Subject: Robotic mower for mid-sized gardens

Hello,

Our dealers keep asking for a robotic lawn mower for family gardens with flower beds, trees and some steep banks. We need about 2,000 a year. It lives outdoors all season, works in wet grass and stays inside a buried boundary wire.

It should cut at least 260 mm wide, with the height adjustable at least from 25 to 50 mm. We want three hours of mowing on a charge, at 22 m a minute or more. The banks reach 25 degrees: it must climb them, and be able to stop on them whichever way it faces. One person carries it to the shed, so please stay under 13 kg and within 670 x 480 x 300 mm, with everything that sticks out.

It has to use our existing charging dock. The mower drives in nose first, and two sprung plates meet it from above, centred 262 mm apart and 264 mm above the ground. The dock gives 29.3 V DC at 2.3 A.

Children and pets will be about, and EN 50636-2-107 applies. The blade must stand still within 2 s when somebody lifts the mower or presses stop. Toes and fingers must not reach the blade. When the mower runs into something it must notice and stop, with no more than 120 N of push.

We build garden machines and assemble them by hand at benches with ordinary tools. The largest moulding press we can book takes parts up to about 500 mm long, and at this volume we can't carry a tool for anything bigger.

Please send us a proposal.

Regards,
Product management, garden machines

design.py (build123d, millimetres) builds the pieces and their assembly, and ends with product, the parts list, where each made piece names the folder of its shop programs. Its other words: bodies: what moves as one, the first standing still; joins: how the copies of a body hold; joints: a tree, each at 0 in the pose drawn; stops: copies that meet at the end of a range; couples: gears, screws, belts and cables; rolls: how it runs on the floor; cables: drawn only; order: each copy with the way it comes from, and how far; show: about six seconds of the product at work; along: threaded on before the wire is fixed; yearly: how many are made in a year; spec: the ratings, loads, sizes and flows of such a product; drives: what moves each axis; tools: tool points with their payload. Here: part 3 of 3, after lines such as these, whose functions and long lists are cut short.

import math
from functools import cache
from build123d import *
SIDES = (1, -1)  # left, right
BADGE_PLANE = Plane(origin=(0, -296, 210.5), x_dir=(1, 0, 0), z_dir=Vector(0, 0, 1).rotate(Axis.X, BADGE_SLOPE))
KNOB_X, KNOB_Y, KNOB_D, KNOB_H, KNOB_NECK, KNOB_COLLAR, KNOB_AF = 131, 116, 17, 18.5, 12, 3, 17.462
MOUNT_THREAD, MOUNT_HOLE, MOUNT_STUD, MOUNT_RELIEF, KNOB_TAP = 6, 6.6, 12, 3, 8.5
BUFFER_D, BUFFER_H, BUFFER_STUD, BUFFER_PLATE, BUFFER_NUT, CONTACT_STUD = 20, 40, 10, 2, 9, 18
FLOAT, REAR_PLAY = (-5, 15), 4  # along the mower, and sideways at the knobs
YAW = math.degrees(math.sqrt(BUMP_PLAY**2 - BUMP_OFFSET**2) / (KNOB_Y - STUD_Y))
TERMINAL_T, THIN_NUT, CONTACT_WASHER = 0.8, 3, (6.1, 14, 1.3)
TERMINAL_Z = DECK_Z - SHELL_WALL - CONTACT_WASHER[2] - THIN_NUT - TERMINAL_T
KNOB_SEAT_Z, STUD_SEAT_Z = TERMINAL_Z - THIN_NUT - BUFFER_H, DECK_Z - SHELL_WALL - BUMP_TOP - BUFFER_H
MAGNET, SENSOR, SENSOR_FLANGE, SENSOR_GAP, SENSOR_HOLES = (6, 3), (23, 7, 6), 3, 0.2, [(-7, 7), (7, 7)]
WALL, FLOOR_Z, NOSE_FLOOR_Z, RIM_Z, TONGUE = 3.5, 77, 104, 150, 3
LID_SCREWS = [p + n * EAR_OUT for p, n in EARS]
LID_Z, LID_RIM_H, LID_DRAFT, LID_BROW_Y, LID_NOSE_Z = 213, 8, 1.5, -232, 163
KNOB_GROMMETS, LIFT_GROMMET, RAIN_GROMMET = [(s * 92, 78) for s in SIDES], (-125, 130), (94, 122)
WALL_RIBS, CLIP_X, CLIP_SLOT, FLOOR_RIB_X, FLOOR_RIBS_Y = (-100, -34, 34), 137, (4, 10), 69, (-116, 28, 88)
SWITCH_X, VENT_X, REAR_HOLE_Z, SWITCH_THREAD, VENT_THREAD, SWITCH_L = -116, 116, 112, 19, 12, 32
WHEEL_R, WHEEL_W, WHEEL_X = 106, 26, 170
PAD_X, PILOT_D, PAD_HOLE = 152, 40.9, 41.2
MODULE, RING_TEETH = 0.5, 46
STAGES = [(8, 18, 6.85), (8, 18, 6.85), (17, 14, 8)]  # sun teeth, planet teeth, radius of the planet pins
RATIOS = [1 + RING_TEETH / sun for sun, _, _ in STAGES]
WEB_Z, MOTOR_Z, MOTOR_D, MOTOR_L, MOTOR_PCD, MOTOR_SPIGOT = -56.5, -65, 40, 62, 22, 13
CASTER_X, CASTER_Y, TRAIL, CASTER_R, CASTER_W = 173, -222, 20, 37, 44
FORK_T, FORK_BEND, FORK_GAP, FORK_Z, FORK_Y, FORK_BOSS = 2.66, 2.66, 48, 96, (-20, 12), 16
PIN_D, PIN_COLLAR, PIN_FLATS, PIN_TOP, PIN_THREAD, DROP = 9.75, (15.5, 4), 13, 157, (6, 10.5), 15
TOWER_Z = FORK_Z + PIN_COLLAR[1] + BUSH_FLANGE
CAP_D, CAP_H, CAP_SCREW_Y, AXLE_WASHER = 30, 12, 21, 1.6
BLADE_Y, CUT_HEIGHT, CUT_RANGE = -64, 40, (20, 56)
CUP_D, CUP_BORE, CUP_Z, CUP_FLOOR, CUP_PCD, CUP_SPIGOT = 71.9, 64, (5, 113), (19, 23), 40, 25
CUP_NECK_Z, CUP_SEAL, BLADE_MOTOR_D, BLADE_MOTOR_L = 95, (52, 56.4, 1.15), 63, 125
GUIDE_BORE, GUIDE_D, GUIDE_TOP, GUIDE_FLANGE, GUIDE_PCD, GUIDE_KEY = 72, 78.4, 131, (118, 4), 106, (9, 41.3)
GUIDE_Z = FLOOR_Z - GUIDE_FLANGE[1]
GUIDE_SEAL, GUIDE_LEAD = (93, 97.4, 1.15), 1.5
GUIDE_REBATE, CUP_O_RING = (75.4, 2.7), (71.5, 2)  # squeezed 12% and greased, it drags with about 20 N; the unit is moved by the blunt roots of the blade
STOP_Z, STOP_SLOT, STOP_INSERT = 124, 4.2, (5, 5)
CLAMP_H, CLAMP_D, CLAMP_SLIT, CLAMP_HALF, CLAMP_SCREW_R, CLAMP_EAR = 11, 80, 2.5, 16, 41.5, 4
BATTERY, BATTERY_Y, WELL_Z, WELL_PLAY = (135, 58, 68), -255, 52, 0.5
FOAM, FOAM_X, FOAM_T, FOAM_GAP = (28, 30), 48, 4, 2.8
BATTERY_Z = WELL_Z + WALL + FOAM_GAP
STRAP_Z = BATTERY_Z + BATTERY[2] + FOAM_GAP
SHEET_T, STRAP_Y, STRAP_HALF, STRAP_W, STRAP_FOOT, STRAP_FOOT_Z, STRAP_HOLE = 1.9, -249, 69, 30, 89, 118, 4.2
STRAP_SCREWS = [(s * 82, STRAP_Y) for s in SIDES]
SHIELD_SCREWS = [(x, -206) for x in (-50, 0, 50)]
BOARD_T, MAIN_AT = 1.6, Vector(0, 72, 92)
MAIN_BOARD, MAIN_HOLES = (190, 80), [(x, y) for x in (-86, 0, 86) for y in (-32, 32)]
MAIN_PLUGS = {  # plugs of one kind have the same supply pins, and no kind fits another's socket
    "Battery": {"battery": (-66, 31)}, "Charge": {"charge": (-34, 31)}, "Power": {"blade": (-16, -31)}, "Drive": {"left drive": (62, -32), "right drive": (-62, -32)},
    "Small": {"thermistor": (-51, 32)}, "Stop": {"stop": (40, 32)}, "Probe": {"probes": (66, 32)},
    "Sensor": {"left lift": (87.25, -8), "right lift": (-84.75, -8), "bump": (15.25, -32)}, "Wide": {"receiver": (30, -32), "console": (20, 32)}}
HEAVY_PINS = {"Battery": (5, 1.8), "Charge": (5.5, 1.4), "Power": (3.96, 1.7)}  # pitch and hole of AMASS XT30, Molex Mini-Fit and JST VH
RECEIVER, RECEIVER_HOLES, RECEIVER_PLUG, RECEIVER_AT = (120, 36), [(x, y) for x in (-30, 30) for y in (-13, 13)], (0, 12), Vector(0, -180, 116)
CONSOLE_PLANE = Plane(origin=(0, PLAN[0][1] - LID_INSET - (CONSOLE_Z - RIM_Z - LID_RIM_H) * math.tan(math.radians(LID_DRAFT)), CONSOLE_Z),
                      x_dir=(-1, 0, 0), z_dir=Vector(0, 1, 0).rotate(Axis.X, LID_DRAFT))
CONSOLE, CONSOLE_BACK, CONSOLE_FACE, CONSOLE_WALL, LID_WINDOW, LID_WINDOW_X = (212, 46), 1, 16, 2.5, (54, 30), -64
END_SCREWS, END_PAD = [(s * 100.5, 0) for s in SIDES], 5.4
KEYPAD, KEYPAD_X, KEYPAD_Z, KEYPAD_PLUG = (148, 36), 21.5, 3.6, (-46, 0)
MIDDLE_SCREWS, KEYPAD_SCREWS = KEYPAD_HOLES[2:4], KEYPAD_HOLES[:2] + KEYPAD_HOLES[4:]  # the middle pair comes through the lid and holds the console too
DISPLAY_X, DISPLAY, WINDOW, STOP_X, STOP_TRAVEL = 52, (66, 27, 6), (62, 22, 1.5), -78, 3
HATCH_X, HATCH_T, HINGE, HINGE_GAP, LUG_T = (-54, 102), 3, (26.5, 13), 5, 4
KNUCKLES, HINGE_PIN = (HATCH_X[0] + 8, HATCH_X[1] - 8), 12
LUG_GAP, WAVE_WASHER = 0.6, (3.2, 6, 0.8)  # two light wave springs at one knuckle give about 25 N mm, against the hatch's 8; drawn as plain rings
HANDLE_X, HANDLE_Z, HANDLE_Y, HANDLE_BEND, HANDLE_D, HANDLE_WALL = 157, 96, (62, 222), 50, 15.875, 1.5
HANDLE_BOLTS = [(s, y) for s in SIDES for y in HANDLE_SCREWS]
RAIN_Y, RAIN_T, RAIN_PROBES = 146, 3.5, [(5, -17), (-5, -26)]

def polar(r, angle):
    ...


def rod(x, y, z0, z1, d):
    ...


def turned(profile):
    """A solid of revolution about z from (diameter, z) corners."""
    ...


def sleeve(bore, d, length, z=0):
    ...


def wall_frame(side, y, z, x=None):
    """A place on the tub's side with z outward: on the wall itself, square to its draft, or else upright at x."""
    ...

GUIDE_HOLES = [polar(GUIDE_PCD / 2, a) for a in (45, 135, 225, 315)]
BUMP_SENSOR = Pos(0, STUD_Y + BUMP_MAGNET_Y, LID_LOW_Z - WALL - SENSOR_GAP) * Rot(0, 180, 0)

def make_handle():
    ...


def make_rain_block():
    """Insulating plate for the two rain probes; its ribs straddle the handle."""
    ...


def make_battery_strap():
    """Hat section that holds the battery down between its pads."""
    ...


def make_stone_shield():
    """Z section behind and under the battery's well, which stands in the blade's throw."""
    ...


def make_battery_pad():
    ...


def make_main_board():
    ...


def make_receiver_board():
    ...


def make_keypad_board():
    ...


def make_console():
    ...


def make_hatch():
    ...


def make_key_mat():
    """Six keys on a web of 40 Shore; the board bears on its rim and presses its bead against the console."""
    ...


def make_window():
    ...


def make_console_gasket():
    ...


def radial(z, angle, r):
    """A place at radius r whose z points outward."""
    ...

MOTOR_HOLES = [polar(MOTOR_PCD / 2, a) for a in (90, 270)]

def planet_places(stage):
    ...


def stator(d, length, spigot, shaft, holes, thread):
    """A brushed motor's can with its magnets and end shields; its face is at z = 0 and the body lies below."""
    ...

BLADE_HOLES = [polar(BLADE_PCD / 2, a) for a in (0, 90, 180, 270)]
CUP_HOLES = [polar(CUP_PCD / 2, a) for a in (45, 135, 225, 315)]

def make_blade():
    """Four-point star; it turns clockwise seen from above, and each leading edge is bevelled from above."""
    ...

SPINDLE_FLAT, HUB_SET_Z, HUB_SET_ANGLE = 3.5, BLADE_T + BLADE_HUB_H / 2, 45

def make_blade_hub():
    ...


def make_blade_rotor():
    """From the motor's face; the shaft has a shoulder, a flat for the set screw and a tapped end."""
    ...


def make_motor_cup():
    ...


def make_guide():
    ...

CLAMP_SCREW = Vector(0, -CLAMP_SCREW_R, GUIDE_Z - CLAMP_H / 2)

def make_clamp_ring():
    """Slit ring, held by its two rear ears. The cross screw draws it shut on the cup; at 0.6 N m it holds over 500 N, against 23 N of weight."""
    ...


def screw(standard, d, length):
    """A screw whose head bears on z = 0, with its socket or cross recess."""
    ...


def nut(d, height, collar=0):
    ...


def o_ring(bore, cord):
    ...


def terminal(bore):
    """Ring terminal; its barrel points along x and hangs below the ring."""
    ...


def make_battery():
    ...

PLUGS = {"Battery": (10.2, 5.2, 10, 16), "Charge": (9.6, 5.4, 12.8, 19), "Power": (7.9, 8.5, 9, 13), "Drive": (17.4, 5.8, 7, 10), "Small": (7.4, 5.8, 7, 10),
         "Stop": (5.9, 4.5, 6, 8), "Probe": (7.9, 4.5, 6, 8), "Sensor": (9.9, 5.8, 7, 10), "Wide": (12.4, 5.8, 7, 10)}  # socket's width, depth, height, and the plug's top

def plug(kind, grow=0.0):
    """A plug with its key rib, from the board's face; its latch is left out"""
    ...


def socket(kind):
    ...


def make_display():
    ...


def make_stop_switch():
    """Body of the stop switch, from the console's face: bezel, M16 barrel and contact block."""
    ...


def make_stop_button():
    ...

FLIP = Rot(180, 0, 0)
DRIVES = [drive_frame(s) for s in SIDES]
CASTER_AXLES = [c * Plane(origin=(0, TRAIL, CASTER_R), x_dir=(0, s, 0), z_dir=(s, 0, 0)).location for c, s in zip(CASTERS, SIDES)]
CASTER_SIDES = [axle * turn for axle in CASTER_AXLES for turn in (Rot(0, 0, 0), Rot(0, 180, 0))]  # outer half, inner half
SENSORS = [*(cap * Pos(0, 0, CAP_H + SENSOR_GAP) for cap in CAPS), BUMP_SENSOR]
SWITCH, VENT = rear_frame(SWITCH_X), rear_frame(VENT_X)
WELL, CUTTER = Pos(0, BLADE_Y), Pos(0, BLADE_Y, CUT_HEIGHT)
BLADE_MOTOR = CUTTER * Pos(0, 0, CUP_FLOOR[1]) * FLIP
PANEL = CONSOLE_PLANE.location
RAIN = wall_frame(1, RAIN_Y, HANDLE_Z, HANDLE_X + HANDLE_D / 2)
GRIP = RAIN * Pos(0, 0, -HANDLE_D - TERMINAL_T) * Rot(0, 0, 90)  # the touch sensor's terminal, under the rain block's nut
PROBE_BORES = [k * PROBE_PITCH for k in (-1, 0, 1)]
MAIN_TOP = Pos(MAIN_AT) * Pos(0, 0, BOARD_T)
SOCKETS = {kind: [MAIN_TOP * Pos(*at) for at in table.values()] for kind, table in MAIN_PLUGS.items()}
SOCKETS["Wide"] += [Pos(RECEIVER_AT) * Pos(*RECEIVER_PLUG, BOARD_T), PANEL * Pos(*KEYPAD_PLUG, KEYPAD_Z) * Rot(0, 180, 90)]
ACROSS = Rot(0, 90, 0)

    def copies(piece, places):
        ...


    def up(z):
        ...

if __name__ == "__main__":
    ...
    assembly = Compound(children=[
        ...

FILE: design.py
        *copies(sleeve(6.4, 12, AXLE_WASHER), [c * up(FORK_GAP / 2 + FORK_T) for c in CASTER_SIDES]),  # Axle washer
        *copies(screw("ISO4017", 6, 65), [c * up(FORK_GAP / 2 + FORK_T + AXLE_WASHER) for c in CASTER_SIDES[1::2]]),  # Axle bolt
        *copies(nut(6, 5.2, 1.8), [c * up(FORK_GAP / 2 + FORK_T + AXLE_WASHER) for c in CASTER_AXLES]),  # Axle nut

        WELL * make_guide(),  # Guide-1
        WELL * up(FLOOR_Z - GUIDE_SEAL[2] + 0.75) * o_ring(GUIDE_SEAL[0], 1.5),  # Guide O-ring-1
        WELL * up(GUIDE_Z + GUIDE_REBATE[1] / 2) * o_ring(*CUP_O_RING),  # Cup O-ring-1
        *copies(screw("ISO7380", 4, 10), [WELL * Pos(h) * up(GUIDE_Z) * FLIP for h in GUIDE_HOLES[2:]]),  # Guide screw
        WELL * make_clamp_ring(),  # Clamp ring-1
        *copies(screw("ISO7380", 4, 14), [WELL * Pos(h) * up(GUIDE_Z - CLAMP_EAR) * FLIP for h in GUIDE_HOLES[:2]]),  # Clamp ear screw
        WELL * Pos(CLAMP_SCREW) * ACROSS * up(CLAMP_HALF) * screw("ISO4762", 5, 40),  # Clamp screw-1
        WELL * Pos(CLAMP_SCREW) * ACROSS * FLIP * up(CLAMP_HALF) * nut(5, 4.7, 1.5),  # Clamp nut-1
        WELL * radial(STOP_Z, 270, GUIDE_KEY[1]) * sleeve(4, *STOP_INSERT, -STOP_INSERT[1]),  # Guide insert-1
        WELL * radial(STOP_Z, 270, GUIDE_KEY[1]) * screw("ISO4762", 4, 8),  # Stop screw-1
        CUTTER * make_motor_cup(),  # Motor cup-1
        CUTTER * up(CUP_FLOOR[1] - CUP_SEAL[2] + 0.75) * o_ring(CUP_SEAL[0], 1.5),  # Motor O-ring-1
        BLADE_MOTOR * stator(BLADE_MOTOR_D, BLADE_MOTOR_L, CUP_SPIGOT, 10, CUP_HOLES, 5),  # Blade stator-1
        BLADE_MOTOR * make_blade_rotor(),  # Blade rotor-1
        *copies(screw("ISO7380", 5, 10), [CUTTER * Pos(h) * up(CUP_FLOOR[0]) * FLIP for h in CUP_HOLES]),  # Blade motor screw
        CUTTER * make_blade_hub(),  # Blade hub-1
        CUTTER * radial(HUB_SET_Z, HUB_SET_ANGLE, SPINDLE_FLAT + 16) * screw("ISO4026", 5, 16),  # Hub set screw-1
        CUTTER * make_blade(),  # Blade-1
        *copies(screw("ISO4017", 5, 12), [CUTTER * Pos(h) * FLIP for h in BLADE_HOLES]),  # Blade screw
        CUTTER * FLIP * up(1) * screw("ISO7380", 4, 10),  # Spindle screw-1

        Pos(0, BATTERY_Y, BATTERY_Z) * make_battery(),  # Battery-1
        *copies(make_battery_pad(), [Pos(s * FOAM_X, STRAP_Y, z) for z in (WELL_Z + WALL, STRAP_Z - FOAM_T) for s in SIDES]),  # Battery pad
        Pos() * make_battery_strap(),  # Battery strap-1
        *copies(screw("TAPPING", 3.5, 13), [Pos(x, y, STRAP_FOOT_Z + SHEET_T) for x, y in STRAP_SCREWS]),  # Strap screw
        Pos() * make_stone_shield(),  # Stone shield-1
        *copies(screw("TAPPING", 3.5, 13), [Pos(x, y, NOSE_FLOOR_Z - SHEET_T) * FLIP for x, y in SHIELD_SCREWS]),  # Shield screw
        Pos(MAIN_AT) * make_main_board(),  # Main board-1
        *copies(screw("TAPPING", 2.9, 9.5), [MAIN_TOP * Pos(x, y) for x, y in MAIN_HOLES]),  # Board screw
        Pos(RECEIVER_AT) * make_receiver_board(),  # Receiver board-1
        *copies(screw("TAPPING", 2.9, 9.5), [Pos(RECEIVER_AT) * Pos(x, y, BOARD_T) for x, y in RECEIVER_HOLES]),  # Receiver screw
        *copies(socket("Battery"), SOCKETS["Battery"]),  # Battery socket
        *copies(plug("Battery"), SOCKETS["Battery"]),  # Battery plug
        *copies(socket("Charge"), SOCKETS["Charge"]),  # Charge socket
        *copies(plug("Charge"), SOCKETS["Charge"]),  # Charge plug
        *copies(socket("Drive"), SOCKETS["Drive"]),  # Drive socket
        *copies(plug("Drive"), SOCKETS["Drive"]),  # Drive plug
        *copies(socket("Stop"), SOCKETS["Stop"]),  # Stop socket
        *copies(plug("Stop"), SOCKETS["Stop"]),  # Stop plug
        *copies(socket("Probe"), SOCKETS["Probe"]),  # Probe socket
        *copies(plug("Probe"), SOCKETS["Probe"]),  # Probe plug
        *copies(socket("Power"), SOCKETS["Power"]),  # Power socket
        *copies(plug("Power"), SOCKETS["Power"]),  # Power plug
        *copies(socket("Small"), SOCKETS["Small"]),  # Small socket
        *copies(plug("Small"), SOCKETS["Small"]),  # Small plug
        *copies(socket("Sensor"), SOCKETS["Sensor"]),  # Sensor socket
        *copies(plug("Sensor"), SOCKETS["Sensor"]),  # Sensor plug
        *copies(socket("Wide"), SOCKETS["Wide"]),  # Wide socket
        *copies(plug("Wide"), SOCKETS["Wide"]),  # Wide plug

        PANEL * make_console(),  # Console-1
        PANEL * make_console_gasket(),  # Console gasket-1
        *copies(screw("TAPPING", 2.9, 16), [PANEL * Pos(x, y, -WALL) * FLIP for x, y in END_SCREWS + MIDDLE_SCREWS]),  # Console screw
        PANEL * Pos(DISPLAY_X, 0, CONSOLE_FACE - WINDOW[2]) * make_window(),  # Window-1
        PANEL * make_key_mat(),  # Key mat-1
        PANEL * Pos(KEYPAD_X, 0, KEYPAD_Z) * make_keypad_board(),  # Keypad board-1
        PANEL * Pos(DISPLAY_X, 0, KEYPAD_Z + BOARD_T) * make_display(),  # Display-1
        *copies(screw("TAPPING", 2.9, 9.5), [PANEL * Pos(x, y, KEYPAD_Z) * FLIP for x, y in KEYPAD_SCREWS]),  # Keypad screw
        PANEL * Pos(STOP_X, 0, CONSOLE_FACE) * make_stop_switch(),  # Stop switch-1
        PANEL * Pos(STOP_X, 0, CONSOLE_FACE) * make_stop_button(),  # Stop button-1
        PANEL * Pos(STOP_X, 0, CONSOLE_FACE - CONSOLE_WALL) * FLIP * nut(16, 3),  # Stop nut-1
        PANEL * make_hatch(),  # Hatch-1
        *copies(rod(0, 0, 0, HINGE_PIN, 3), [PANEL * Pos(x - HINGE_PIN / 2, *HINGE) * ACROSS for x in KNUCKLES]),  # Hinge pin
        *copies(sleeve(*WAVE_WASHER), [PANEL * Pos(KNUCKLES[0] + (s * (LUG_T + LUG_GAP) - WAVE_WASHER[2]) / 2, *HINGE) * ACROSS for s in SIDES]),  # Hinge washer

        up(HANDLE_Z) * make_handle(),  # Handle-1
        *copies(screw("ISO7380", 4, 22), [wall_frame(s, y, HANDLE_Z, HANDLE_X + HANDLE_D / 2) for s, y in HANDLE_BOLTS]),  # Handle screw
        *copies(turned([(0, -1.5), (HANDLE_D, -1.5), (HANDLE_D, 0), (HANDLE_D - 2 * HANDLE_WALL + 0.4, 0), (HANDLE_D - 2 * HANDLE_WALL + 0.4, 8), (0, 8)]),
                [Pos(s * HANDLE_X, HANDLE_Y[0], HANDLE_Z) * Rot(-90, 0, 0) for s in SIDES]),  # Handle plug
        RAIN * make_rain_block(),  # Rain block-1
        RAIN * up(RAIN_T) * screw("ISO7380", 4, 30),  # Rain screw-1
        *copies(screw("ISO4017", 4, 10), [RAIN * Pos(x, y, RAIN_T) for x, y in RAIN_PROBES]),  # Rain probe
        *copies(terminal(4.3), [RAIN * Pos(x, y, -TERMINAL_T) * Rot(0, 0, 180) for x, y in RAIN_PROBES]),  # Rain terminal
        GRIP * terminal(4.3),  # Handle terminal-1
        *copies(nut(4, 3.2, 1.8), [GRIP * FLIP, *(RAIN * Pos(x, y, -TERMINAL_T) * FLIP for x, y in RAIN_PROBES)]),  # Rain nut
    ])


# The product


def made(folder, material, finish, **more):
    return {"folder": folder, "material": material, "finish": finish, **more}


def bought(name, material, finish, grams, **more):
    return {"bought": name, "material": material, "finish": finish, "grams": grams, **more}


def stainless(name):
    return {"bought": name, "material": "stainless steel 304", "finish": "stainless steel"}


def thread(d, start, end, male=False):
    return {"male": male, "d": d, "pitch": {3: 0.5, 4: 0.7, 5: 0.8, 6: 1, 12: 1.5, 16: 1, 19: 1}[d], "from": list(start), "to": list(end)}


def each(name, numbers):
    return [f"{name}-{k}" for k in (range(1, numbers + 1) if isinstance(numbers, int) else numbers)]


def share(name, k, count):
    """The copies on side k, 1 left or 2 right, of a piece that each side has count times."""
    return each(name, range((k - 1) * count + 1, k * count + 1))


def on_main_board(part, leads=None):
    """The copies of the sockets or plugs on the main board: all, or those of the given leads."""
    return [f"{kind} {part}-{k + 1}" for kind, table in MAIN_PLUGS.items() for k, name in enumerate(table) if not leads or name in leads]


def planets(k, stage):
    return share("Steel planet", k, 3) if stage == 2 else share("Plastic planet", 2 * k - 1 + stage, 3)


def put(names, way=None, travel=30, **more):
    return {"put": [names] if isinstance(names, str) else names, **({"from": list(way), "travel": travel} if way else {}), **more}


def lead(d, finish, *stops):
    """A cable through (point, direction) stops on the chassis, or (body, point, direction) stops."""
    return {"d": d, "finish": finish, "through": [["chassis" if len(s) == 2 else s[0], list(s[-2]), list(Vector(s[-1]).normalized())] for s in stops]}


def plugged(name, shift=0):
    """The stop at which a lead goes down into its plug on the main board."""
    kind, at = next((kind, table[name]) for kind, table in MAIN_PLUGS.items() if name in table)
    return (MAIN_TOP * Pos(at[0] + shift, at[1], PLUGS[kind][3])).position, DOWN


UP, DOWN, LEFT, RIGHT, FORE, AFT = (0, 0, 1), (0, 0, -1), (1, 0, 0), (-1, 0, 0), (0, -1, 0), (0, 1, 0)
OUT, IN = CONSOLE_PLANE.z_dir, -CONSOLE_PLANE.z_dir
HANDS = [(1, 1, "left"), (2, -1, "right")]
CARRIERS = ("First carrier", "Second carrier", "Third carrier")
BLACK, BRIGHT = "black plastic", "stainless steel"
GEAR_SET = "planetary gearbox 32 mm, 169:1, 4.5 N m, module 0.5: catalogue gear set"
WHEEL_MOTOR = "brushed DC motor 40 mm, 24 V 27 W, 0.04 N m at 6400 rpm, with Hall encoder and one axial 6-core lead"
BLADE_MOTOR_NAME = "brushed DC motor 63 x 125, 24 V 100 W, 0.27 N m at 3500 rpm, sealed ball bearings"
CASTER_BEARING = "sealed ball bearing 608-2RS, 8 x 22 x 7"
BUFFER = "rubber buffer 20 x 40, M6 x 10 male and M6 female, 45 Shore, stainless plates"
KNOB_BUFFER = "rubber buffer 20 x 40, M6 x 10 and M6 x 18 male, 45 Shore, stainless plates"
MAIN_SWITCH = "key switch 19 mm, on-off, IP65, 30 V DC 15 A"  # its own panel gasket is not drawn
SERIES = {"Battery": "AMASS XT30 2-way 15 A", "Charge": "Molex Mini-Fit Jr 2-way 9 A", "Power": "JST VH 2-way 10 A", "Drive": "JST XH 6-way 3 A", "Small": "JST XH 2-way 3 A",
          "Stop": "JST PH 2-way 2 A", "Probe": "JST PH 3-way 2 A", "Sensor": "JST XH 3-way 3 A", "Wide": "JST XH 4-way 3 A"}
STOP = "stop push button 16 mm, red mushroom, latching, IP65, 1 NC 24 V 3 A"  # its own panel gasket is not drawn

pieces = {
    "Shell": made("shell", "ASA", "#0c9486 plastic"),
    "Badge": made("badge", "acrylic", "#f5822a plastic"),
    "Knob": made("knob", "stainless steel 303", BRIGHT, threads=[thread(MOUNT_THREAD, (0, 0, 0), (0, 0, KNOB_TAP))]),
    "Top stud": made("top_stud", "stainless steel 303", BRIGHT, threads=[thread(MOUNT_THREAD, (0, 0, -MOUNT_RELIEF), (0, 0, -MOUNT_STUD), True)]),
    "Bump cup": made("bump_cup", "ASA", BLACK),
    "Tub": made("tub", "ABS", BLACK),
    "Lid": made("lid", "ABS", BLACK),
    "Handle": made("handle", "aluminium 6061-T6", "aluminium"),
    "Rain block": made("rain_block", "PA6", BLACK),
    "Battery strap": made("battery_strap", "galvanised steel DX51D", "zinc steel"),
    "Stone shield": made("stone_shield", "stainless steel 304", BRIGHT),
    "Battery pad": made("battery_pad", "foam", "dark grey foam"),
    "Main board": made("main_board", "FR4", "#1d6b3a plastic"),
    "Receiver board": made("receiver_board", "FR4", "#1d6b3a plastic"),
    "Keypad board": made("keypad_board", "FR4", "#1d6b3a plastic"),
    "Console": made("console", "ASA", BLACK),
    "Console gasket": made("console_gasket", "foam", "black foam"),
    "Window": made("window", "acrylic", "clear"),
    "Key mat": made("key_mat", "silicone", "light grey rubber"),
    "Hatch": made("hatch", "ASA", "#0c9486 plastic"),
    "Output flange": made("output_flange", "aluminium 6061-T6", "aluminium"),
    "Motor flange": made("motor_flange", "aluminium 6061-T6", "aluminium"),
    "Output shaft": made("output_shaft", "case-hardening steel 16MnCr5", "steel"),
    "Wheel hub": made("wheel_hub", "aluminium 6061-T6", "aluminium"),
    "Wheel disc": made("wheel_disc", "PA6-GF30", "#1e1f21 plastic"),
    "Tyre": made("tyre", "rubber NR", "black rubber"),
    "Fork": made("fork", "stainless steel 304", BRIGHT),
    "Caster pin": made("caster_pin", "stainless steel 303", BRIGHT),
    "Caster cap": made("caster_cap", "ABS", BLACK),
    "Caster half": made("caster_half", "ASA", "#1e1f21 plastic"),
    "Caster tyre": made("caster_tyre", "rubber NR", "black rubber"),
    "Guide": made("guide", "PBT-GF30", BLACK),  # guide and clamp ring keep their size in wet grass
    "Motor cup": made("motor_cup", "aluminium A380", "aluminium"),
    "Clamp ring": made("clamp_ring", "PBT-GF30", BLACK),
    "Blade hub": made("blade_hub", "aluminium 6061-T6", "aluminium"),
    "Blade": made("blade", "stainless steel 420", BRIGHT),

    "Wheel stator": bought(WHEEL_MOTOR, "steel", "zinc steel", 290, threads=[thread(3, h, h + Vector(0, 0, -7)) for h in MOTOR_HOLES]),
    "Wheel rotor": bought(WHEEL_MOTOR, "steel", "copper", 130),
    "Blade stator": bought(BLADE_MOTOR_NAME, "steel", "zinc steel", 1100, threads=[thread(5, h, h + Vector(0, 0, -7)) for h in CUP_HOLES]),
    "Blade rotor": bought(BLADE_MOTOR_NAME, "steel", "copper", 600, threads=[thread(4, (0, 0, CUP_FLOOR[1] - 0.3), (0, 0, CUP_FLOOR[1] - 11.3))]),
    "Ring gear": bought(GEAR_SET + ", ring of 46 teeth", "steel", "blackened steel", 107),
    "Pinion": bought(GEAR_SET + ", motor pinion of 8 teeth", "steel", "steel", 2.5),
    "Plastic planet": bought(GEAR_SET + ", planet of 18 teeth", "acetal (POM)", "white plastic", 0.6),
    "Steel planet": bought(GEAR_SET + ", planet of 14 teeth", "steel", "steel", 2),
    "First carrier": bought(GEAR_SET + ", carrier with sun of 8 teeth", "steel", "steel", 10),
    "Second carrier": bought(GEAR_SET + ", carrier with sun of 17 teeth", "steel", "steel", 13),
    "Third carrier": bought(GEAR_SET + ", output carrier", "steel", "steel", 15),
    "Thrust washer": bought("hardened thrust washer 8 x 31.8 x 0.5", "steel", "steel", 3),
    "Output bearing outer ring": {"bought": "BEARING 6001"}, "Output bearing inner ring": {"bought": "BEARING 6001"},
    "Caster bearing outer ring": bought(CASTER_BEARING, "stainless steel 420", BRIGHT, 8.5), "Caster bearing inner ring": bought(CASTER_BEARING, "stainless steel 420", BRIGHT, 3.5),
    "Needle bearing": bought("needle bearing HK1412, 14 x 20 x 12", "steel", "steel", 10),
    "Bore circlip": bought("circlip DIN 472 28 x 1.2", "spring steel", "blackened steel", 1.8, flexible=True),
    "Shaft circlip": bought("circlip DIN 471 12 x 1", "spring steel", "blackened steel", 0.5, flexible=True),
    "Shaft seal": bought("radial lip seal 12 x 28 x 5", "rubber NBR", "black rubber", 4),
    "Key": bought("parallel key DIN 6885 A 3 x 3 x 12", "steel", "steel", 0.8),
    "Flange O-ring": {"bought": "ORING 38x2"}, "Guide O-ring": {"bought": "ORING 93x1.5"}, "Cup O-ring": {"bought": "ORING 71.5x2"}, "Motor O-ring": {"bought": "ORING 52x1.5"},
    "Swivel bush": bought("flanged plain bush 10 x 14 x 12", "acetal (POM)", "white plastic", 1.6),
    "Long spacer": bought("spacer sleeve 6.2 x 10 x 30", "stainless steel 304", BRIGHT, 11.5),
    "Short spacer": bought("shouldered skate spacer for a 608 bearing on a 6 axle", "stainless steel 304", BRIGHT, 2.2),
    "Wheel plug": bought("flush rubber blanking plug 25", "rubber EPDM", "#1e1f21 rubber", 1),
    "Handle plug": bought("rubber tube plug 16", "rubber EPDM", "black rubber", 1.5),
    "Lid seal": bought("EPDM sponge profile 7 x 4, cut to length and joined", "foam", "black foam", 15),
    "Grommet": bought("slit sealing grommet for a 12.5 hole and one lead of 2.8", "rubber EPDM", "black rubber", 1.5),
    "Probe grommet": bought("slit sealing grommet for a 12.5 hole and three leads of 1.5", "rubber EPDM", "black rubber", 1.5),
    "Vent": bought("membrane pressure vent M12 x 1.5, IP67", "PA6", BLACK, 2.5, threads=[thread(VENT_THREAD, (0, 0, 0), (0, 0, -10), True)]),
    "Vent nut": bought("lock nut M12 x 1.5", "PA6", BLACK, 0.7, threads=[thread(VENT_THREAD, (0, 0, 0), (0, 0, 4))]),
    "Main switch": bought(MAIN_SWITCH, "zinc", "chrome", 26, threads=[thread(SWITCH_THREAD, (0, 0, 0), (0, 0, -14), True)]),
    "Main key": bought(MAIN_SWITCH, "brass", "nickel", 14),
    "Switch nut": bought("panel nut M19 x 1", "brass", "nickel", 3.5, threads=[thread(SWITCH_THREAD, (0, 0, 0), (0, 0, 3))]),
    "Buffer": bought(BUFFER, "rubber NR", "black rubber", 20, threads=[thread(MOUNT_THREAD, (0, 0, 0), (0, 0, -BUFFER_STUD), True)]),
    "Buffer cap": bought(BUFFER, "stainless steel 304", BRIGHT, 7, threads=[thread(MOUNT_THREAD, (0, 0, 0), (0, 0, 1 - BUFFER_NUT))]),
    "Knob buffer": bought(KNOB_BUFFER, "rubber NR", "black rubber", 20, threads=[thread(MOUNT_THREAD, (0, 0, 0), (0, 0, -BUFFER_STUD), True)]),
    "Knob buffer cap": bought(KNOB_BUFFER, "stainless steel 304", BRIGHT, 9, threads=[thread(MOUNT_THREAD, (0, 0, 0), (0, 0, CONTACT_STUD), True)]),
    "Battery": bought("lithium-ion battery 25.9 V 9 Ah, 7 x 3 cells of 3.0 Ah, with protection board, fuse and thermistor", "PVC", "blue plastic", 1400),

    "Sensor": bought("sealed Hall switch 5 V, 3-wire, on at 3.5 mT, off at 2.5 mT, flange type 23 x 14 x 6", "PBT-GF30", BLACK, 4),
    "Bump sensor": bought("sealed linear Hall sensor 5 V, 3-wire, 50 mV a mT, flange type 23 x 14 x 6", "PBT-GF30", BLACK, 4),
    "Magnet": {"bought": "MAGNET 6x3"},
    "Display": bought("LCD display module 16 x 2, I2C, 5 V", "glass", "#8fa07a plastic", 18),
    "Stop switch": bought(STOP, "PA6-GF30", "yellow plastic", 12, threads=[thread(16, (0, 0, 0), (0, 0, -12), True)]),
    "Stop button": bought(STOP, "PC", "red plastic", 4),
    "Stop nut": bought("panel nut M16 x 1", "brass", "nickel", 3, threads=[thread(16, (0, 0, 0), (0, 0, 3))]),
    "Knob terminal": bought("ring terminal M6, 0.75 mm2", "copper", "tin", 1),
    **{name: bought("ring terminal M4, 0.25 mm2", "copper", "tin", 0.8) for name in ("Rain terminal", "Handle terminal")},
    "Knob washer": bought("toothed conical contact washer NF E 25-511 M6, 6.1 x 14 x 1.3", "stainless steel 304", BRIGHT, 1.3),  # drawn flat
    "Wide washer": bought("washer ISO 7093 M4, 4.3 x 12 x 1", "stainless steel 304", BRIGHT, 0.8),
    **{f"{kind} {part}": bought(f"{series} {word}", "PA6", "white plastic", 0.3 if "PH" in series else 1) for part, word in (("socket", "board header"), ("plug", "plug with contacts")) for kind, series in SERIES.items()},
    "Tub insert": {"bought": "INSERT M4x6"}, "Lid insert": {"bought": "INSERT M6x8"}, "Guide insert": {"bought": "INSERT M4x5"},
    "Hinge washer": bought("light wave spring washer 3.2 x 6 x 0.15, 0.9 high, 20 N at 0.6", "stainless spring steel 301", BRIGHT, 0.03, flexible=True),
    "Hinge pin": bought("half-length grooved pin ISO 8741 3 x 12", "stainless steel 303", BRIGHT, 0.7),  # drawn without its grooves
    **{name: stainless(size) for name, size in {
        "Lid screw": "TAPPING 3.5x13", "Strap screw": "TAPPING 3.5x13", "Shield screw": "TAPPING 3.5x13", "Sensor screw": "TAPPING 2.5x8", "Cap screw": "TAPPING 2.9x9.5", "Receiver screw": "TAPPING 2.9x9.5",
        "Keypad screw": "TAPPING 2.9x9.5", "Console screw": "TAPPING 2.9x16", "Caster screw": "TAPPING 2.9x16", "Board screw": "TAPPING 2.9x9.5", "Pin nut": "ISO7040 M6", "Pin clip": "DIN6799 8",
        "Axle bolt": "ISO4017 M6x65", "Axle washer": "ISO7089 M6", "Axle nut": "ISO7040 M6", "Clamp screw": "ISO4762 M5x40", "Clamp nut": "ISO7040 M5",
        "Rain screw": "ISO7380 M4x30", "Rain probe": "ISO4017 M4x10", "Rain nut": "ISO10511 M4", "Terminal nut": "ISO4035 M6"}.items()},
    **{name: stainless(f"{size} with nylon locking patch") for name, size in {
        "Flange screw": "ISO4762 M4x12", "Ring screw": "ISO4026 M4x6", "Wheel motor screw": "ISO10642 M3x14", "Wheel screw": "ISO7380 M4x12", "Guide screw": "ISO7380 M4x10",
        "Clamp ear screw": "ISO7380 M4x14", "Stop screw": "ISO4762 M4x8", "Blade motor screw": "ISO7380 M5x10", "Hub set screw": "ISO4026 M5x16", "Blade screw": "ISO4017 M5x12",
        "Spindle screw": "ISO7380 M4x10", "Handle screw": "ISO7380 M4x22"}.items()},
}

bodies = {
    "chassis": ["Tub-1"],
    "shell": ["Shell-1", "Badge-1", "Top stud-1", "Bump cup-1", "Magnet-3", *each("Knob", 2), *each("Knob terminal", 2), *each("Knob washer", 2), *each("Terminal nut", 4), *each("Knob buffer cap", 2), "Buffer cap-1"],
    "cutting unit": ["Motor cup-1", "Motor O-ring-1", "Blade stator-1", *each("Blade motor screw", 4)],
    "blade": ["Blade-1", "Blade rotor-1", "Blade hub-1", "Hub set screw-1", "Spindle screw-1", "Wide washer-3", *each("Blade screw", 4)],
    "hatch": ["Hatch-1", "Magnet-5"],
    "stop button": ["Stop button-1"],
    "key": ["Main key-1"],
}
HINGE_AT = list((PANEL * Pos(0, *HINGE)).position)
joints = [
    {"name": "blade", "type": "hinge", "on": "cutting unit", "moves": "blade", "at": [0, BLADE_Y, CUT_HEIGHT], "axis": DOWN},
    {"name": "cutting height", "type": "slide", "on": "chassis", "moves": "cutting unit", "at": [0, BLADE_Y, FLOOR_Z], "axis": UP,
     "range": [h - CUT_HEIGHT for h in CUT_RANGE], "holds_by": ["Clamp ring-1", "Motor cup-1"]},
    {"name": "float", "type": "turn-slide", "on": "chassis", "moves": "shell", "at": [0, KNOB_Y, KNOB_SEAT_Z + BUFFER_H / 2], "axis": AFT, "about": UP,
     "range": {"slide": FLOAT, "turn": [-YAW, YAW]}, "holds_by": ["Buffer-1", "Buffer cap-1"]},
    {"name": "hatch", "type": "hinge", "on": "chassis", "moves": "hatch", "at": HINGE_AT, "axis": LEFT, "range": [0, 90], "holds_by": ["Hinge washer-1", "Hatch-1"]},  # shut, its two magnets hold it too
    {"name": "key", "type": "hinge", "on": "chassis", "moves": "key", "at": list(SWITCH.position), "axis": list(Plane(SWITCH).z_dir), "range": [0, 90], "holds_by": ["Main switch-1", "Main key-1"]},
    {"name": "stop", "type": "slide", "on": "chassis", "moves": "stop button", "at": list((PANEL * Pos(STOP_X, 0, CONSOLE_FACE)).position), "axis": list(IN),
     "range": [0, STOP_TRAVEL], "holds_by": ["Stop switch-1", "Stop button-1"]},
]
stops = [
    *({"joint": "cutting height", "at": h - CUT_HEIGHT, "between": ["Motor cup-1", "Stop screw-1"]} for h in CUT_RANGE),
    *({"joint": "float.slide", "at": end, "between": ["Bump cup-1", "Lid-1"]} for end in FLOAT),
    *({"joint": "hatch", "at": angle, "between": ["Hatch-1", "Console-1"]} for angle in (0, 90)),
]
joins = [
    ["Badge-1", "Shell-1", "glue"], ["Bump cup-1", "Shell-1", "glue"], ["Window-1", "Console-1", "glue"], ["Display-1", "Keypad board-1", "solder"],
    ["Magnet-3", "Bump cup-1", "glue"], ["Magnet-4", "Console-1", "glue"], ["Magnet-5", "Hatch-1", "glue"],
    *([name, "Tub-1", "glue"] for name in each("Battery pad", 2)), *([name, "Battery strap-1", "glue"] for name in each("Battery pad", (3, 4))),
    *([name, "Tub-1", "press"] for name in each("Tub insert", 16)), *([name, "Lid-1", "press"] for name in each("Lid insert", 3)), ["Guide insert-1", "Guide-1", "press"],  # set hot; they are drawn at the size of their holes, without the knurl
    *([name, "Tub-1", "press"] for name in each("Swivel bush", 4)),  # their flanges are captive between the pin's collar and its clip
    *([name, "Lid-1", "snap"] for name in each("Grommet", 2)), *([name, "Tub-1", "snap"] for name in (*each("Grommet", (3, 4)), "Probe grommet-1")),
    *([name, "Console-1", "press"] for name in each("Hinge pin", 2)),
    *([name, "Handle-1", "press"] for name in each("Handle plug", 2)),
    *([name, "Main board-1", "solder"] for name in on_main_board("socket")),
    ["Wide socket-3", "Receiver board-1", "solder"], ["Wide socket-4", "Keypad board-1", "solder"],
    *([f"{kind} plug-{k + 1}", f"{kind} socket-{k + 1}", "press"] for kind, places in SOCKETS.items() for k in range(len(places))),  # each plug latches in its header
]
couples, drives, drive_steps, caster_steps, wheel_steps, motor_leads = [], [], [], [], [], []

for k, s, hand in HANDS:
    out, back, axle = (s, 0, 0), (-s, 0, 0), [s * PAD_X, 0, WHEEL_R]
    wheel, swivel, roller = f"{hand} wheel", f"{hand} swivel", f"{hand} caster wheel"
    train = [f"{hand} rotor", f"{hand} first carrier", f"{hand} second carrier", wheel]
    suns = [f"Pinion-{k}", f"First carrier-{k}", f"Second carrier-{k}"]
    bodies[wheel] = [f"{name}-{k}" for name in ("Output shaft", "Third carrier", "Output bearing inner ring", "Shaft circlip", "Key", "Wheel hub", "Wheel disc", "Tyre", "Wide washer", "Wheel screw", "Wheel plug")]
    bodies.update({train[0]: [f"Wheel rotor-{k}", suns[0]], train[1]: [suns[1]], train[2]: [suns[2]]})
    joints += [{"name": name, "type": "hinge", "on": "chassis", "moves": name, "at": axle, "axis": LEFT} for name in train[::-1]]
    for stage in (2, 1, 0):
        for n, (copy, place) in enumerate(zip(planets(k, stage), planet_places(stage))):
            name = f"{hand} planet {stage + 1}{'abc'[n]}"
            bodies[name] = [copy]
            joints.append({"name": name, "type": "hinge", "on": train[stage + 1], "moves": name, "at": list((DRIVES[k - 1] * place).position), "axis": LEFT})
            couples.append({"follows": name, "drive": train[stage + 1], "ratio": -RING_TEETH / STAGES[stage][1], "between": [copy, f"Ring gear-{k}"], "planet": True})
        couples.append({"follows": train[stage], "drive": train[stage + 1], "ratio": RATIOS[stage], "between": [suns[stage], planets(k, stage)[0]], "planet": True})
    # 0.04 N m x 169 at 70% gives the rated torque, and the driver's 2 A the peak. A climb of 27 degrees asks 3.1 N m.
    drives.append({"joint": wheel, "by": [f"Wheel stator-{k}", f"Wheel rotor-{k}"], "rated": 4.5, "peak": 6.5, "speed": 227})

    halves, outers, inners = (share(name, k, 2) for name in ("Caster half", "Caster bearing outer ring", "Caster bearing inner ring"))
    bodies[swivel] = [*(f"{name}-{k}" for name in ("Fork", "Caster pin", "Pin nut", "Pin clip", "Magnet", "Long spacer", "Axle bolt", "Axle nut")), *share("Short spacer", k, 2), *share("Axle washer", k, 2), *inners]
    caster_screws = share("Caster screw", k, 4)  # two in the outer half, then two in the inner
    bodies[roller] = [*halves, *outers, f"Caster tyre-{k}", *caster_screws]
    joints += [{"name": swivel, "type": "turn-slide", "on": "chassis", "moves": swivel, "at": [s * CASTER_X, CASTER_Y, TOWER_Z], "axis": UP,
                "range": {"slide": [-DROP, 0], "turn": [-180, 180]}, "holds_by": "load", "lifted": True},
               {"name": roller, "type": "hinge", "on": swivel, "moves": roller, "at": [s * CASTER_X, CASTER_Y + TRAIL, CASTER_R], "axis": LEFT}]
    stops += [{"joint": f"{swivel}.slide", "at": 0, "between": [f"Caster pin-{k}", f"Swivel bush-{2 * k}"]}, {"joint": f"{swivel}.slide", "at": -DROP, "between": [f"Pin clip-{k}", f"Swivel bush-{2 * k - 1}"]}]

    joins += [[f"{a}-{k}", f"{b}-{k}", how] for a, b, how in (
        ("Output bearing outer ring", "Output flange", "press"), ("Needle bearing", "Output flange", "press"), ("Shaft seal", "Output flange", "press"),
        ("Output bearing inner ring", "Output shaft", "press"), ("Third carrier", "Output shaft", "press"), ("Pinion", "Wheel rotor", "glue"),
        ("Bore circlip", "Output flange", "snap"), ("Shaft circlip", "Output shaft", "snap"), ("Pin clip", "Caster pin", "snap"),
        ("Tyre", "Wheel disc", "glue"), ("Wheel plug", "Wheel disc", "press"), ("Magnet", "Caster pin", "glue"))]
    joins += [[f"Caster tyre-{k}", halves[0], "press"], *([ring, half, "press"] for ring, half in zip(outers, halves))]

    ring_screws = [put(name, (0, way * s, 0), 12) for name, way in zip(share("Ring screw", k, 4), (1, -1, 1, -1))]
    drive_steps += [
        {"group": f"{hand} motor", "steps": [put([f"Wheel stator-{k}", f"Wheel rotor-{k}"]), put(f"Motor flange-{k}", out), put(share("Wheel motor screw", k, 2), out),
                                            put(f"Pinion-{k}", out), put(f"Thrust washer-{k}", out)]},
        {"group": f"{hand} drive", "steps": [
            put(f"Output flange-{k}"), put(f"Needle bearing-{k}", back), put([f"Output bearing outer ring-{k}", f"Output bearing inner ring-{k}"], out), put(f"Bore circlip-{k}", out),
            put(f"Output shaft-{k}", back, 70), put(f"Shaft circlip-{k}", out), put(f"Shaft seal-{k}", out), put(f"Ring gear-{k}", back), *ring_screws[:2],
            *(step for stage in (2, 1, 0) for step in (put(f"{CARRIERS[stage]}-{k}", back, 45), put(planets(k, stage), back, 35))),
            put(f"@{hand} motor", back), *ring_screws[2:], put(f"Flange O-ring-{k}", back, 140), put(f"Key-{k}", (0, s, 0), 10)]},
        put(f"@{hand} drive", out, 145), put(share("Flange screw", k, 4), out)]
    caster_steps += [
        {"group": roller, "steps": [put(halves[0]), put([outers[0], inners[0]], out), put(f"Caster tyre-{k}", back, 45), put(halves[1], back),
                                    put(caster_screws[:2], out, 45), put(caster_screws[2:], back, 45),
                                    put(f"Long spacer-{k}", back, 45), put([outers[1], inners[1]], back), put(f"Short spacer-{2 * k - 1}", out), put(f"Short spacer-{2 * k}", back)]},
        {"group": f"{hand} caster", "steps": [put(f"Fork-{k}"), put(f"Caster pin-{k}", UP), put(f"Pin nut-{k}", DOWN, 75), put(f"Magnet-{k}", UP), put(f"@{roller}", DOWN, 70),
                                             put(f"Axle washer-{2 * k}", back), put(f"Axle bolt-{k}", back, 70),
                                             put(f"Axle washer-{2 * k - 1}", out), put(f"Axle nut-{k}", out)]},
        put(f"Swivel bush-{2 * k - 1}", UP), put(f"Swivel bush-{2 * k}", DOWN), put(f"@{hand} caster", DOWN, 90), put(f"Pin clip-{k}", RIGHT, 15),
        put(f"Caster cap-{k}", UP), put(share("Cap screw", k, 2), UP), put(f"Sensor-{k}", UP), put(share("Sensor screw", k, 2), UP), put(f"Grommet-{k + 2}", out)]
    wheel_steps += [put(f"Wheel hub-{k}", out), {"group": wheel, "steps": [put(f"Wheel disc-{k}"), put(f"Tyre-{k}", back)]}, put(f"@{wheel}", out),
                    *(put(f"{name}-{k}", out) for name in ("Wide washer", "Wheel screw", "Wheel plug"))]

    cap_end, (knob_x, knob_y), lift = s * (PAD_X + MOTOR_Z - MOTOR_L - 7), KNOB_GROMMETS[k - 1], wall_frame(s, *LIFT_GROMMET)
    motor_leads += [
        lead(4.5, "grey plastic", ((cap_end, 0, WHEEL_R), back), ((s * 3, 0, WHEEL_R + 16), UP), ((s * 34, 18, 148), (s, 0.7, 0)), plugged(f"{hand} drive")),
        lead(2.8, "black plastic", ((SENSORS[k - 1] * Pos(-SENSOR[0] / 2, 0, SENSOR[2] / 2)).position, back), ((s * 150, -207, 165), AFT), ((s * 166, -170, 157), (0.3 * s, 1, -0.7)),
             ((s * 167, -143, 133), (0, 1, -0.3)), *(((lift * Pos(0, 0, z)).position, back) for z in (4, -9)), ((s * 120, -108, 132), AFT), ((s * 112, 0, 138), AFT),
             ((s * 97, 44, 132), (-0.5 * s, 1, -0.3)), plugged(f"{hand} lift")),
        lead(2.8, "red plastic" if s > 0 else "black plastic", ("shell", (s * KNOB_X, KNOB_Y - 16, TERMINAL_Z - 1.1), FORE), ((s * 126, 62, 231), (-0.6 * s, -1, 0)), ((s * 99, 56, 233), (-0.6 * s, 1, 0)),
             ((knob_x, knob_y, LID_Z + 2), DOWN), ((knob_x, knob_y, LID_Z - 7), DOWN), ((s * 90, 60, 188), FORE), ((s * 84, 42, 168), DOWN),
             ((-34 + s * 26, 82, 146), (-s, 0.8, -0.2)), plugged("charge", -s * HEAVY_PINS["Charge"][0] / 2))]

drives.append({"joint": "blade", "by": ["Blade stator-1", "Blade rotor-1"], "rated": 0.27, "peak": 0.33, "speed": 21000})

order = [
    put("Tub-1"), put(each("Tub insert", (1, 2, 3, 4, 13, 14)), LEFT), put(each("Tub insert", (5, 6, 7, 8, 15, 16)), RIGHT), put(each("Tub insert", (9, 10, 11, 12)), DOWN),
    put(["Main switch-1", "Main key-1"], Plane(SWITCH).z_dir, 40), put("Switch nut-1", -Plane(SWITCH).z_dir, 35), put("Vent-1", Plane(VENT).z_dir), put("Vent nut-1", -Plane(VENT).z_dir, 12),
    put("Stone shield-1", DOWN, 60), put(each("Shield screw", 3), DOWN, 60),
    *drive_steps, *caster_steps,
    {"group": "guide", "steps": [put("Guide-1"), put("Guide insert-1", FORE), put("Guide O-ring-1", UP, 60)]}, put("@guide", DOWN, 60), put(each("Guide screw", 2), DOWN),
    {"group": "cutting unit", "steps": [put("Motor cup-1"), put("Motor O-ring-1", UP, 100), put(["Blade stator-1", "Blade rotor-1"], UP, 120), put(each("Blade motor screw", 4), DOWN)]},
    put("@cutting unit", UP, 115), put("Stop screw-1", FORE, 12), put("Cup O-ring-1", DOWN, 40),
    {"group": "clamp", "steps": [put("Clamp ring-1"), put("Clamp screw-1", LEFT), put("Clamp nut-1", RIGHT)]}, put("@clamp", DOWN, 40), put(each("Clamp ear screw", 2), DOWN),
    {"group": "receiver", "steps": [put("Receiver board-1"), put("Wide socket-3", UP)]}, put("@receiver", UP, 45), put(each("Receiver screw", 4), UP), put("Wide plug-3", UP),
    put(each("Battery pad", 2), UP, 100), put("Battery-1", UP, 100),
    {"group": "strap", "steps": [put("Battery strap-1"), put(each("Battery pad", (3, 4)), DOWN, 60)]}, put("@strap", UP, 60), put(each("Strap screw", 2), UP, 70),
    {"group": "main board", "steps": [put("Main board-1"), put(on_main_board("socket"), UP)]},
    put("@main board", UP, 65), put(each("Board screw", 6), UP, 70),
    put(on_main_board("plug", ("battery", "thermistor", "blade", "left drive", "right drive", "left lift", "right lift", "receiver")), UP, 60),
    {"group": "rain sensor", "steps": [put("Rain block-1"), put(each("Rain probe", 2), LEFT), put(each("Rain terminal", 2), RIGHT), put(each("Rain nut", (2, 3)), RIGHT)]},
    {"group": "handle", "steps": [put("Handle-1"), put(each("Handle plug", 2), FORE), put("@rain sensor", LEFT), put("Rain screw-1", LEFT), put("Handle terminal-1", RIGHT), put("Rain nut-1", RIGHT)]},
    put("@handle", AFT, 80), put(share("Handle screw", 1, 2), LEFT), put(share("Handle screw", 2, 2), RIGHT), put("Probe grommet-1", LEFT), put("Probe plug-1", UP, 60),
    *wheel_steps,
    {"group": "keypad", "steps": [put("Keypad board-1"), put("Display-1", OUT), put("Wide socket-4", IN)]},
    {"group": "hatch", "steps": [put("Hatch-1"), put("Magnet-5", IN)]},
    {"group": "console", "steps": [put("Console-1"), put(["Window-1", "Magnet-4"], OUT), put("Key mat-1", IN), put("@keypad", IN), put(each("Keypad screw", 4), IN), put("Wide plug-4", IN),
                                   put(["Stop switch-1", "Stop button-1"], OUT, 40), put("Stop nut-1", IN), put("@hatch", OUT),
                                   put(each("Hinge washer", 2), UP, 10), put("Hinge pin-1", LEFT, 14), put("Hinge pin-2", RIGHT, 14)]},
    {"group": "lid", "steps": [put("Lid-1"), put(each("Lid insert", 3), UP), put(each("Grommet", 2), UP), put("Lid seal-1", DOWN), put("Bump sensor-1", DOWN, 60), put(each("Sensor screw", (5, 6)), DOWN, 60),
                               put("Console gasket-1", OUT), put("@console", OUT), put(each("Console screw", 4), IN)]},
    put(on_main_board("plug", ("charge", "stop", "console", "bump")), UP, 60),  # with the lid held beside the tub on its leads
    put("@lid", UP, 40), put(each("Lid screw", len(LID_SCREWS)), UP, 70),
    put(["Buffer-1", "Buffer cap-1"], UP), *(put([f"Knob buffer-{k}", f"Knob buffer cap-{k}"], UP) for k in (1, 2)),  # with thread locker
    put(each("Terminal nut", 2), UP), put(each("Knob terminal", 2), UP), put(each("Terminal nut", (3, 4)), UP), put(each("Knob washer", 2), UP),
    {"group": "shell", "steps": [put("Shell-1"), put("Bump cup-1", DOWN, 200), put("Magnet-3", DOWN, 180), put("Badge-1", BADGE_PLANE.z_dir)]},
    put("@shell", UP, 200), put([*each("Knob", 2), "Top stud-1"], UP),  # 1.5 N m; the clamped shell holds each buffer's plate against the thread's torque
    put("Blade hub-1", DOWN), put("Hub set screw-1", polar(1, HUB_SET_ANGLE), 35), put("Blade-1", DOWN), put(each("Blade screw", 4), DOWN), put("Wide washer-3", DOWN), put("Spindle screw-1", DOWN),
]

# Rails, all on the main board, which is lacquered:
#   VB     25.9 V from the battery through the key switch and a 10 A fuse, 8 A at rated torque and 10 A peak (1.25 mm2).
#          The knobs charge it with 29.3 V, 2.3 A through a diode and a transistor (0.75 mm2); a resistor across the transistor wakes a pack that has cut off.
#   VM     VB behind the motor relay, 16 A DC. Its coil hangs on VM itself, through the stop button, so once dropped it stays off until the start key is pressed:
#          the processor then fills VM through 100 ohm before it arms the relay. It reads VM and the stop circuit, and won't start if VM fails to fall.
#          The rest contact, good for 30 A on closing, brakes the blade through 0.33 ohm: 26 A at first, still within 2 s from full speed.
#   +5V    0.3 A from a step-down converter, fed by VB or by the knobs, for processor, clock, sounder, encoders, sensors, receiver and console.
# Wheel motors: one H-bridge each on VM, 1.5 A at rated torque and 2 A limit; motor and Hall encoder share one grey lead (6 x 0.33 mm2).
# Blade motor: a transistor and shunt on VM, 5 A at rated torque and 6 A limit, by the looped pair (1 mm2). The stop circuit also gates this transistor.
# Two lift sensors: 5 V and one input each. Each sees 30 mT on the ground, 2.5 after a drop of 11.5 and 1.5 at its end; a broken lead also stops the mower.
# Bump sensor: 5 V and an analogue input. It sees 13 mT at rest, which is learnt at each start; a change of a fifth is a bump.
# Handle: one lead to a touch chip, which drops the motor relay by itself as soon as the tube is gripped.
# Rain probes and the battery's thermistor: one input and one pair each. The tilt switch is on the board.
# The battery's leads are clipped along the right wall, the receiver's (5 V and two signals) along the left.
# Console: 5 V and I2C. Stop button: its own pair, in the relays' coil circuit. The lid's leads are looped, so that it lifts clear of their plugs. No fan.


def battery_lead(d, finish, k, *end):
    """Lead k, counted from the lowest, from the pack's right end through the clips of the wall."""
    z = RIM_Z - 14.6 + 2.7 * k
    return lead(d, finish, ((-BATTERY[0] / 2, BATTERY_Y + BATTERY[1] / 2 - 4.5, 114 + 4 * k), RIGHT), ((-106, -204, 124 + 4 * k), (-0.7, 1, 0.2)), ((-CLIP_X, -116, z), AFT),
                *(((-CLIP_X, y, z), AFT) for y in (*WALL_RIBS, 46)), *end)


def probe_lead(n, *start):
    """From a rain probe or the handle through bore n of their grommet."""
    return lead(1.5, "blue plastic", *start, *(((wall_frame(1, *RAIN_GROMMET) * Pos(0, PROBE_BORES[n], z)).position, RIGHT) for z in (4, -9)),
                ((112, 88, 128 + 3 * n), (-1, 0.1, 0.1)), ((82, 100, 122 + 3 * n), (-1, 0.3, -0.2)), plugged("probes", 2 - 2 * n))


SWITCH_IN, SWITCH_OUT = ((SWITCH * Pos(x, 0, -SWITCH_L)).position for x in (4, -4))
cables = [
    *motor_leads,
    battery_lead(2.6, "red plastic", 0, ((-129, 72, 123), (0.5, 1, -0.7)), (SWITCH_IN, AFT)),
    lead(2.6, "red plastic", (SWITCH_OUT, FORE), ((-98, 80, 120), (1, 0, 0.5)), ((-76, 93, 131), (0.7, 1, 0)), plugged("battery", -HEAVY_PINS["Battery"][0] / 2)),
    battery_lead(2.6, "black plastic", 1, ((-84, 86, 139), (1, 0.6, -0.1)), plugged("battery", HEAVY_PINS["Battery"][0] / 2)),
    battery_lead(2, "white plastic", 2, ((-76, 98, 143), (1, 0.3, -0.2)), plugged("thermistor")),
    *(lead(2.4, finish, ("cutting unit", (-BLADE_MOTOR_D / 2, BLADE_Y, CUT_HEIGHT + CUP_FLOOR[1] + BLADE_MOTOR_L - 10 + 2 * s), RIGHT), ((-78, -58, 180 + 2 * s), (-1, 0.6, 0)),
           ((-84, -12, 174 + 2 * s), (0.4, 1, 0)), ((-36, 26 + s, 164 + 2 * s), (1, 0.7, -0.5)), plugged("blade", s * HEAVY_PINS["Power"][0] / 2)) for s, finish in zip(SIDES, ("black plastic", "red plastic"))),
    lead(4, "grey plastic", ((SOCKETS["Wide"][2] * Pos(0, 0, PLUGS["Wide"][3])).position, UP), ((18, -168, 144), LEFT), ((100, -160, 142), (1, 0.4, 0)), ((CLIP_X, -116, 140), AFT),
         *(((CLIP_X, y, 140), AFT) for y in WALL_RIBS[:2]), ((120, -12, 152), (-1, 0.3, 0.5)), ((52, 18, 166), (-1, 0.8, -0.2)), plugged("receiver")),
    lead(2.8, "black plastic", ((BUMP_SENSOR * Pos(-SENSOR[0] / 2, 0, SENSOR[2] / 2)).position, LEFT), ((40, -182, 174), (0.3, 1, -0.2)), ((46, -120, 175), AFT), ((46, -20, 190), AFT),
         ((20, 78, 176), (-0.4, 1, -0.4)), ((6, 92, 150), DOWN), ((10, 60, 130), FORE), plugged("bump")),
    lead(4, "grey plastic", ((SOCKETS["Wide"][3] * Pos(0, 0, PLUGS["Wide"][3])).position, IN), ((46, 74, 183), FORE), ((40, 52, 160), DOWN), ((28, 80, 136), AFT), plugged("console")),
    lead(2, "yellow plastic", ((PANEL * Pos(STOP_X, 0, CONSOLE_FACE - 30)).position, IN), ((74, 74, 183), FORE), ((66, 54, 160), DOWN), ((50, 82, 132), AFT), plugged("stop")),
    *(probe_lead(n, ((RAIN * Pos(x - 16, y, -1.9)).position, FORE), ((168, 121 - 4 * n, 94), UP), ((162, 104, 118 + 3 * n), (-0.5, -1, 0.3))) for n, (x, y) in enumerate(RAIN_PROBES)),
    probe_lead(2, ((GRIP * Pos(16, 0, -1.1)).position, UP), ((153, 130, 126), (0.4, -1, 0)), ((161, 105, 125), (-0.2, -1, 0))),
]

product = {
    "name": "Robotic lawn mower",
    "yearly": 2000,
    "pieces": pieces, "bodies": bodies, "joins": joins, "joints": joints, "stops": stops, "couples": couples, "drives": drives, "cables": cables, "order": order,
    "tools": [{"on": "Blade-1", "at": [0, BLADE_Y, CUT_HEIGHT], "payload_kg": 0}],
    "rolls": {"along": FORE, "wheels": [*([f"{hand} wheel", f"Tyre-{k}"] for k, _, hand in HANDS), *([f"{hand} caster wheel", f"Caster tyre-{k}"] for k, _, hand in HANDS)]},
    "spec": {"size": [610, 410, 260], "grams": 11500, "volts": 25.9, "watts": 60, "run_hours": 3.9,  # watts: the mean while mowing
             "loads": [{"on": "Handle-1", "newtons": 115, "way": AFT, "at": [0, HANDLE_Y[1], HANDLE_Z]}]},  # carried by its handle
    "show": [
        {"move": {"hatch": 90, "cutting height": -15}, "seconds": 0.8},
        {"move": {"hatch": 0}, "seconds": 0.5},
        {"move": {"roll": 600, "blade": 2880}, "seconds": 2, "steady": True},
        {"move": {"float.slide": FLOAT[1] - 2, "blade": 3240}, "seconds": 0.25, "steady": True},
        {"move": {"float.slide": 0, "left swivel.turn": 175, "right swivel.turn": -175, "roll": 540, "blade": 4320}, "seconds": 0.75},
        {"move": {"roll": 150, "blade": 6480}, "seconds": 1.5, "steady": True},
    ],
}
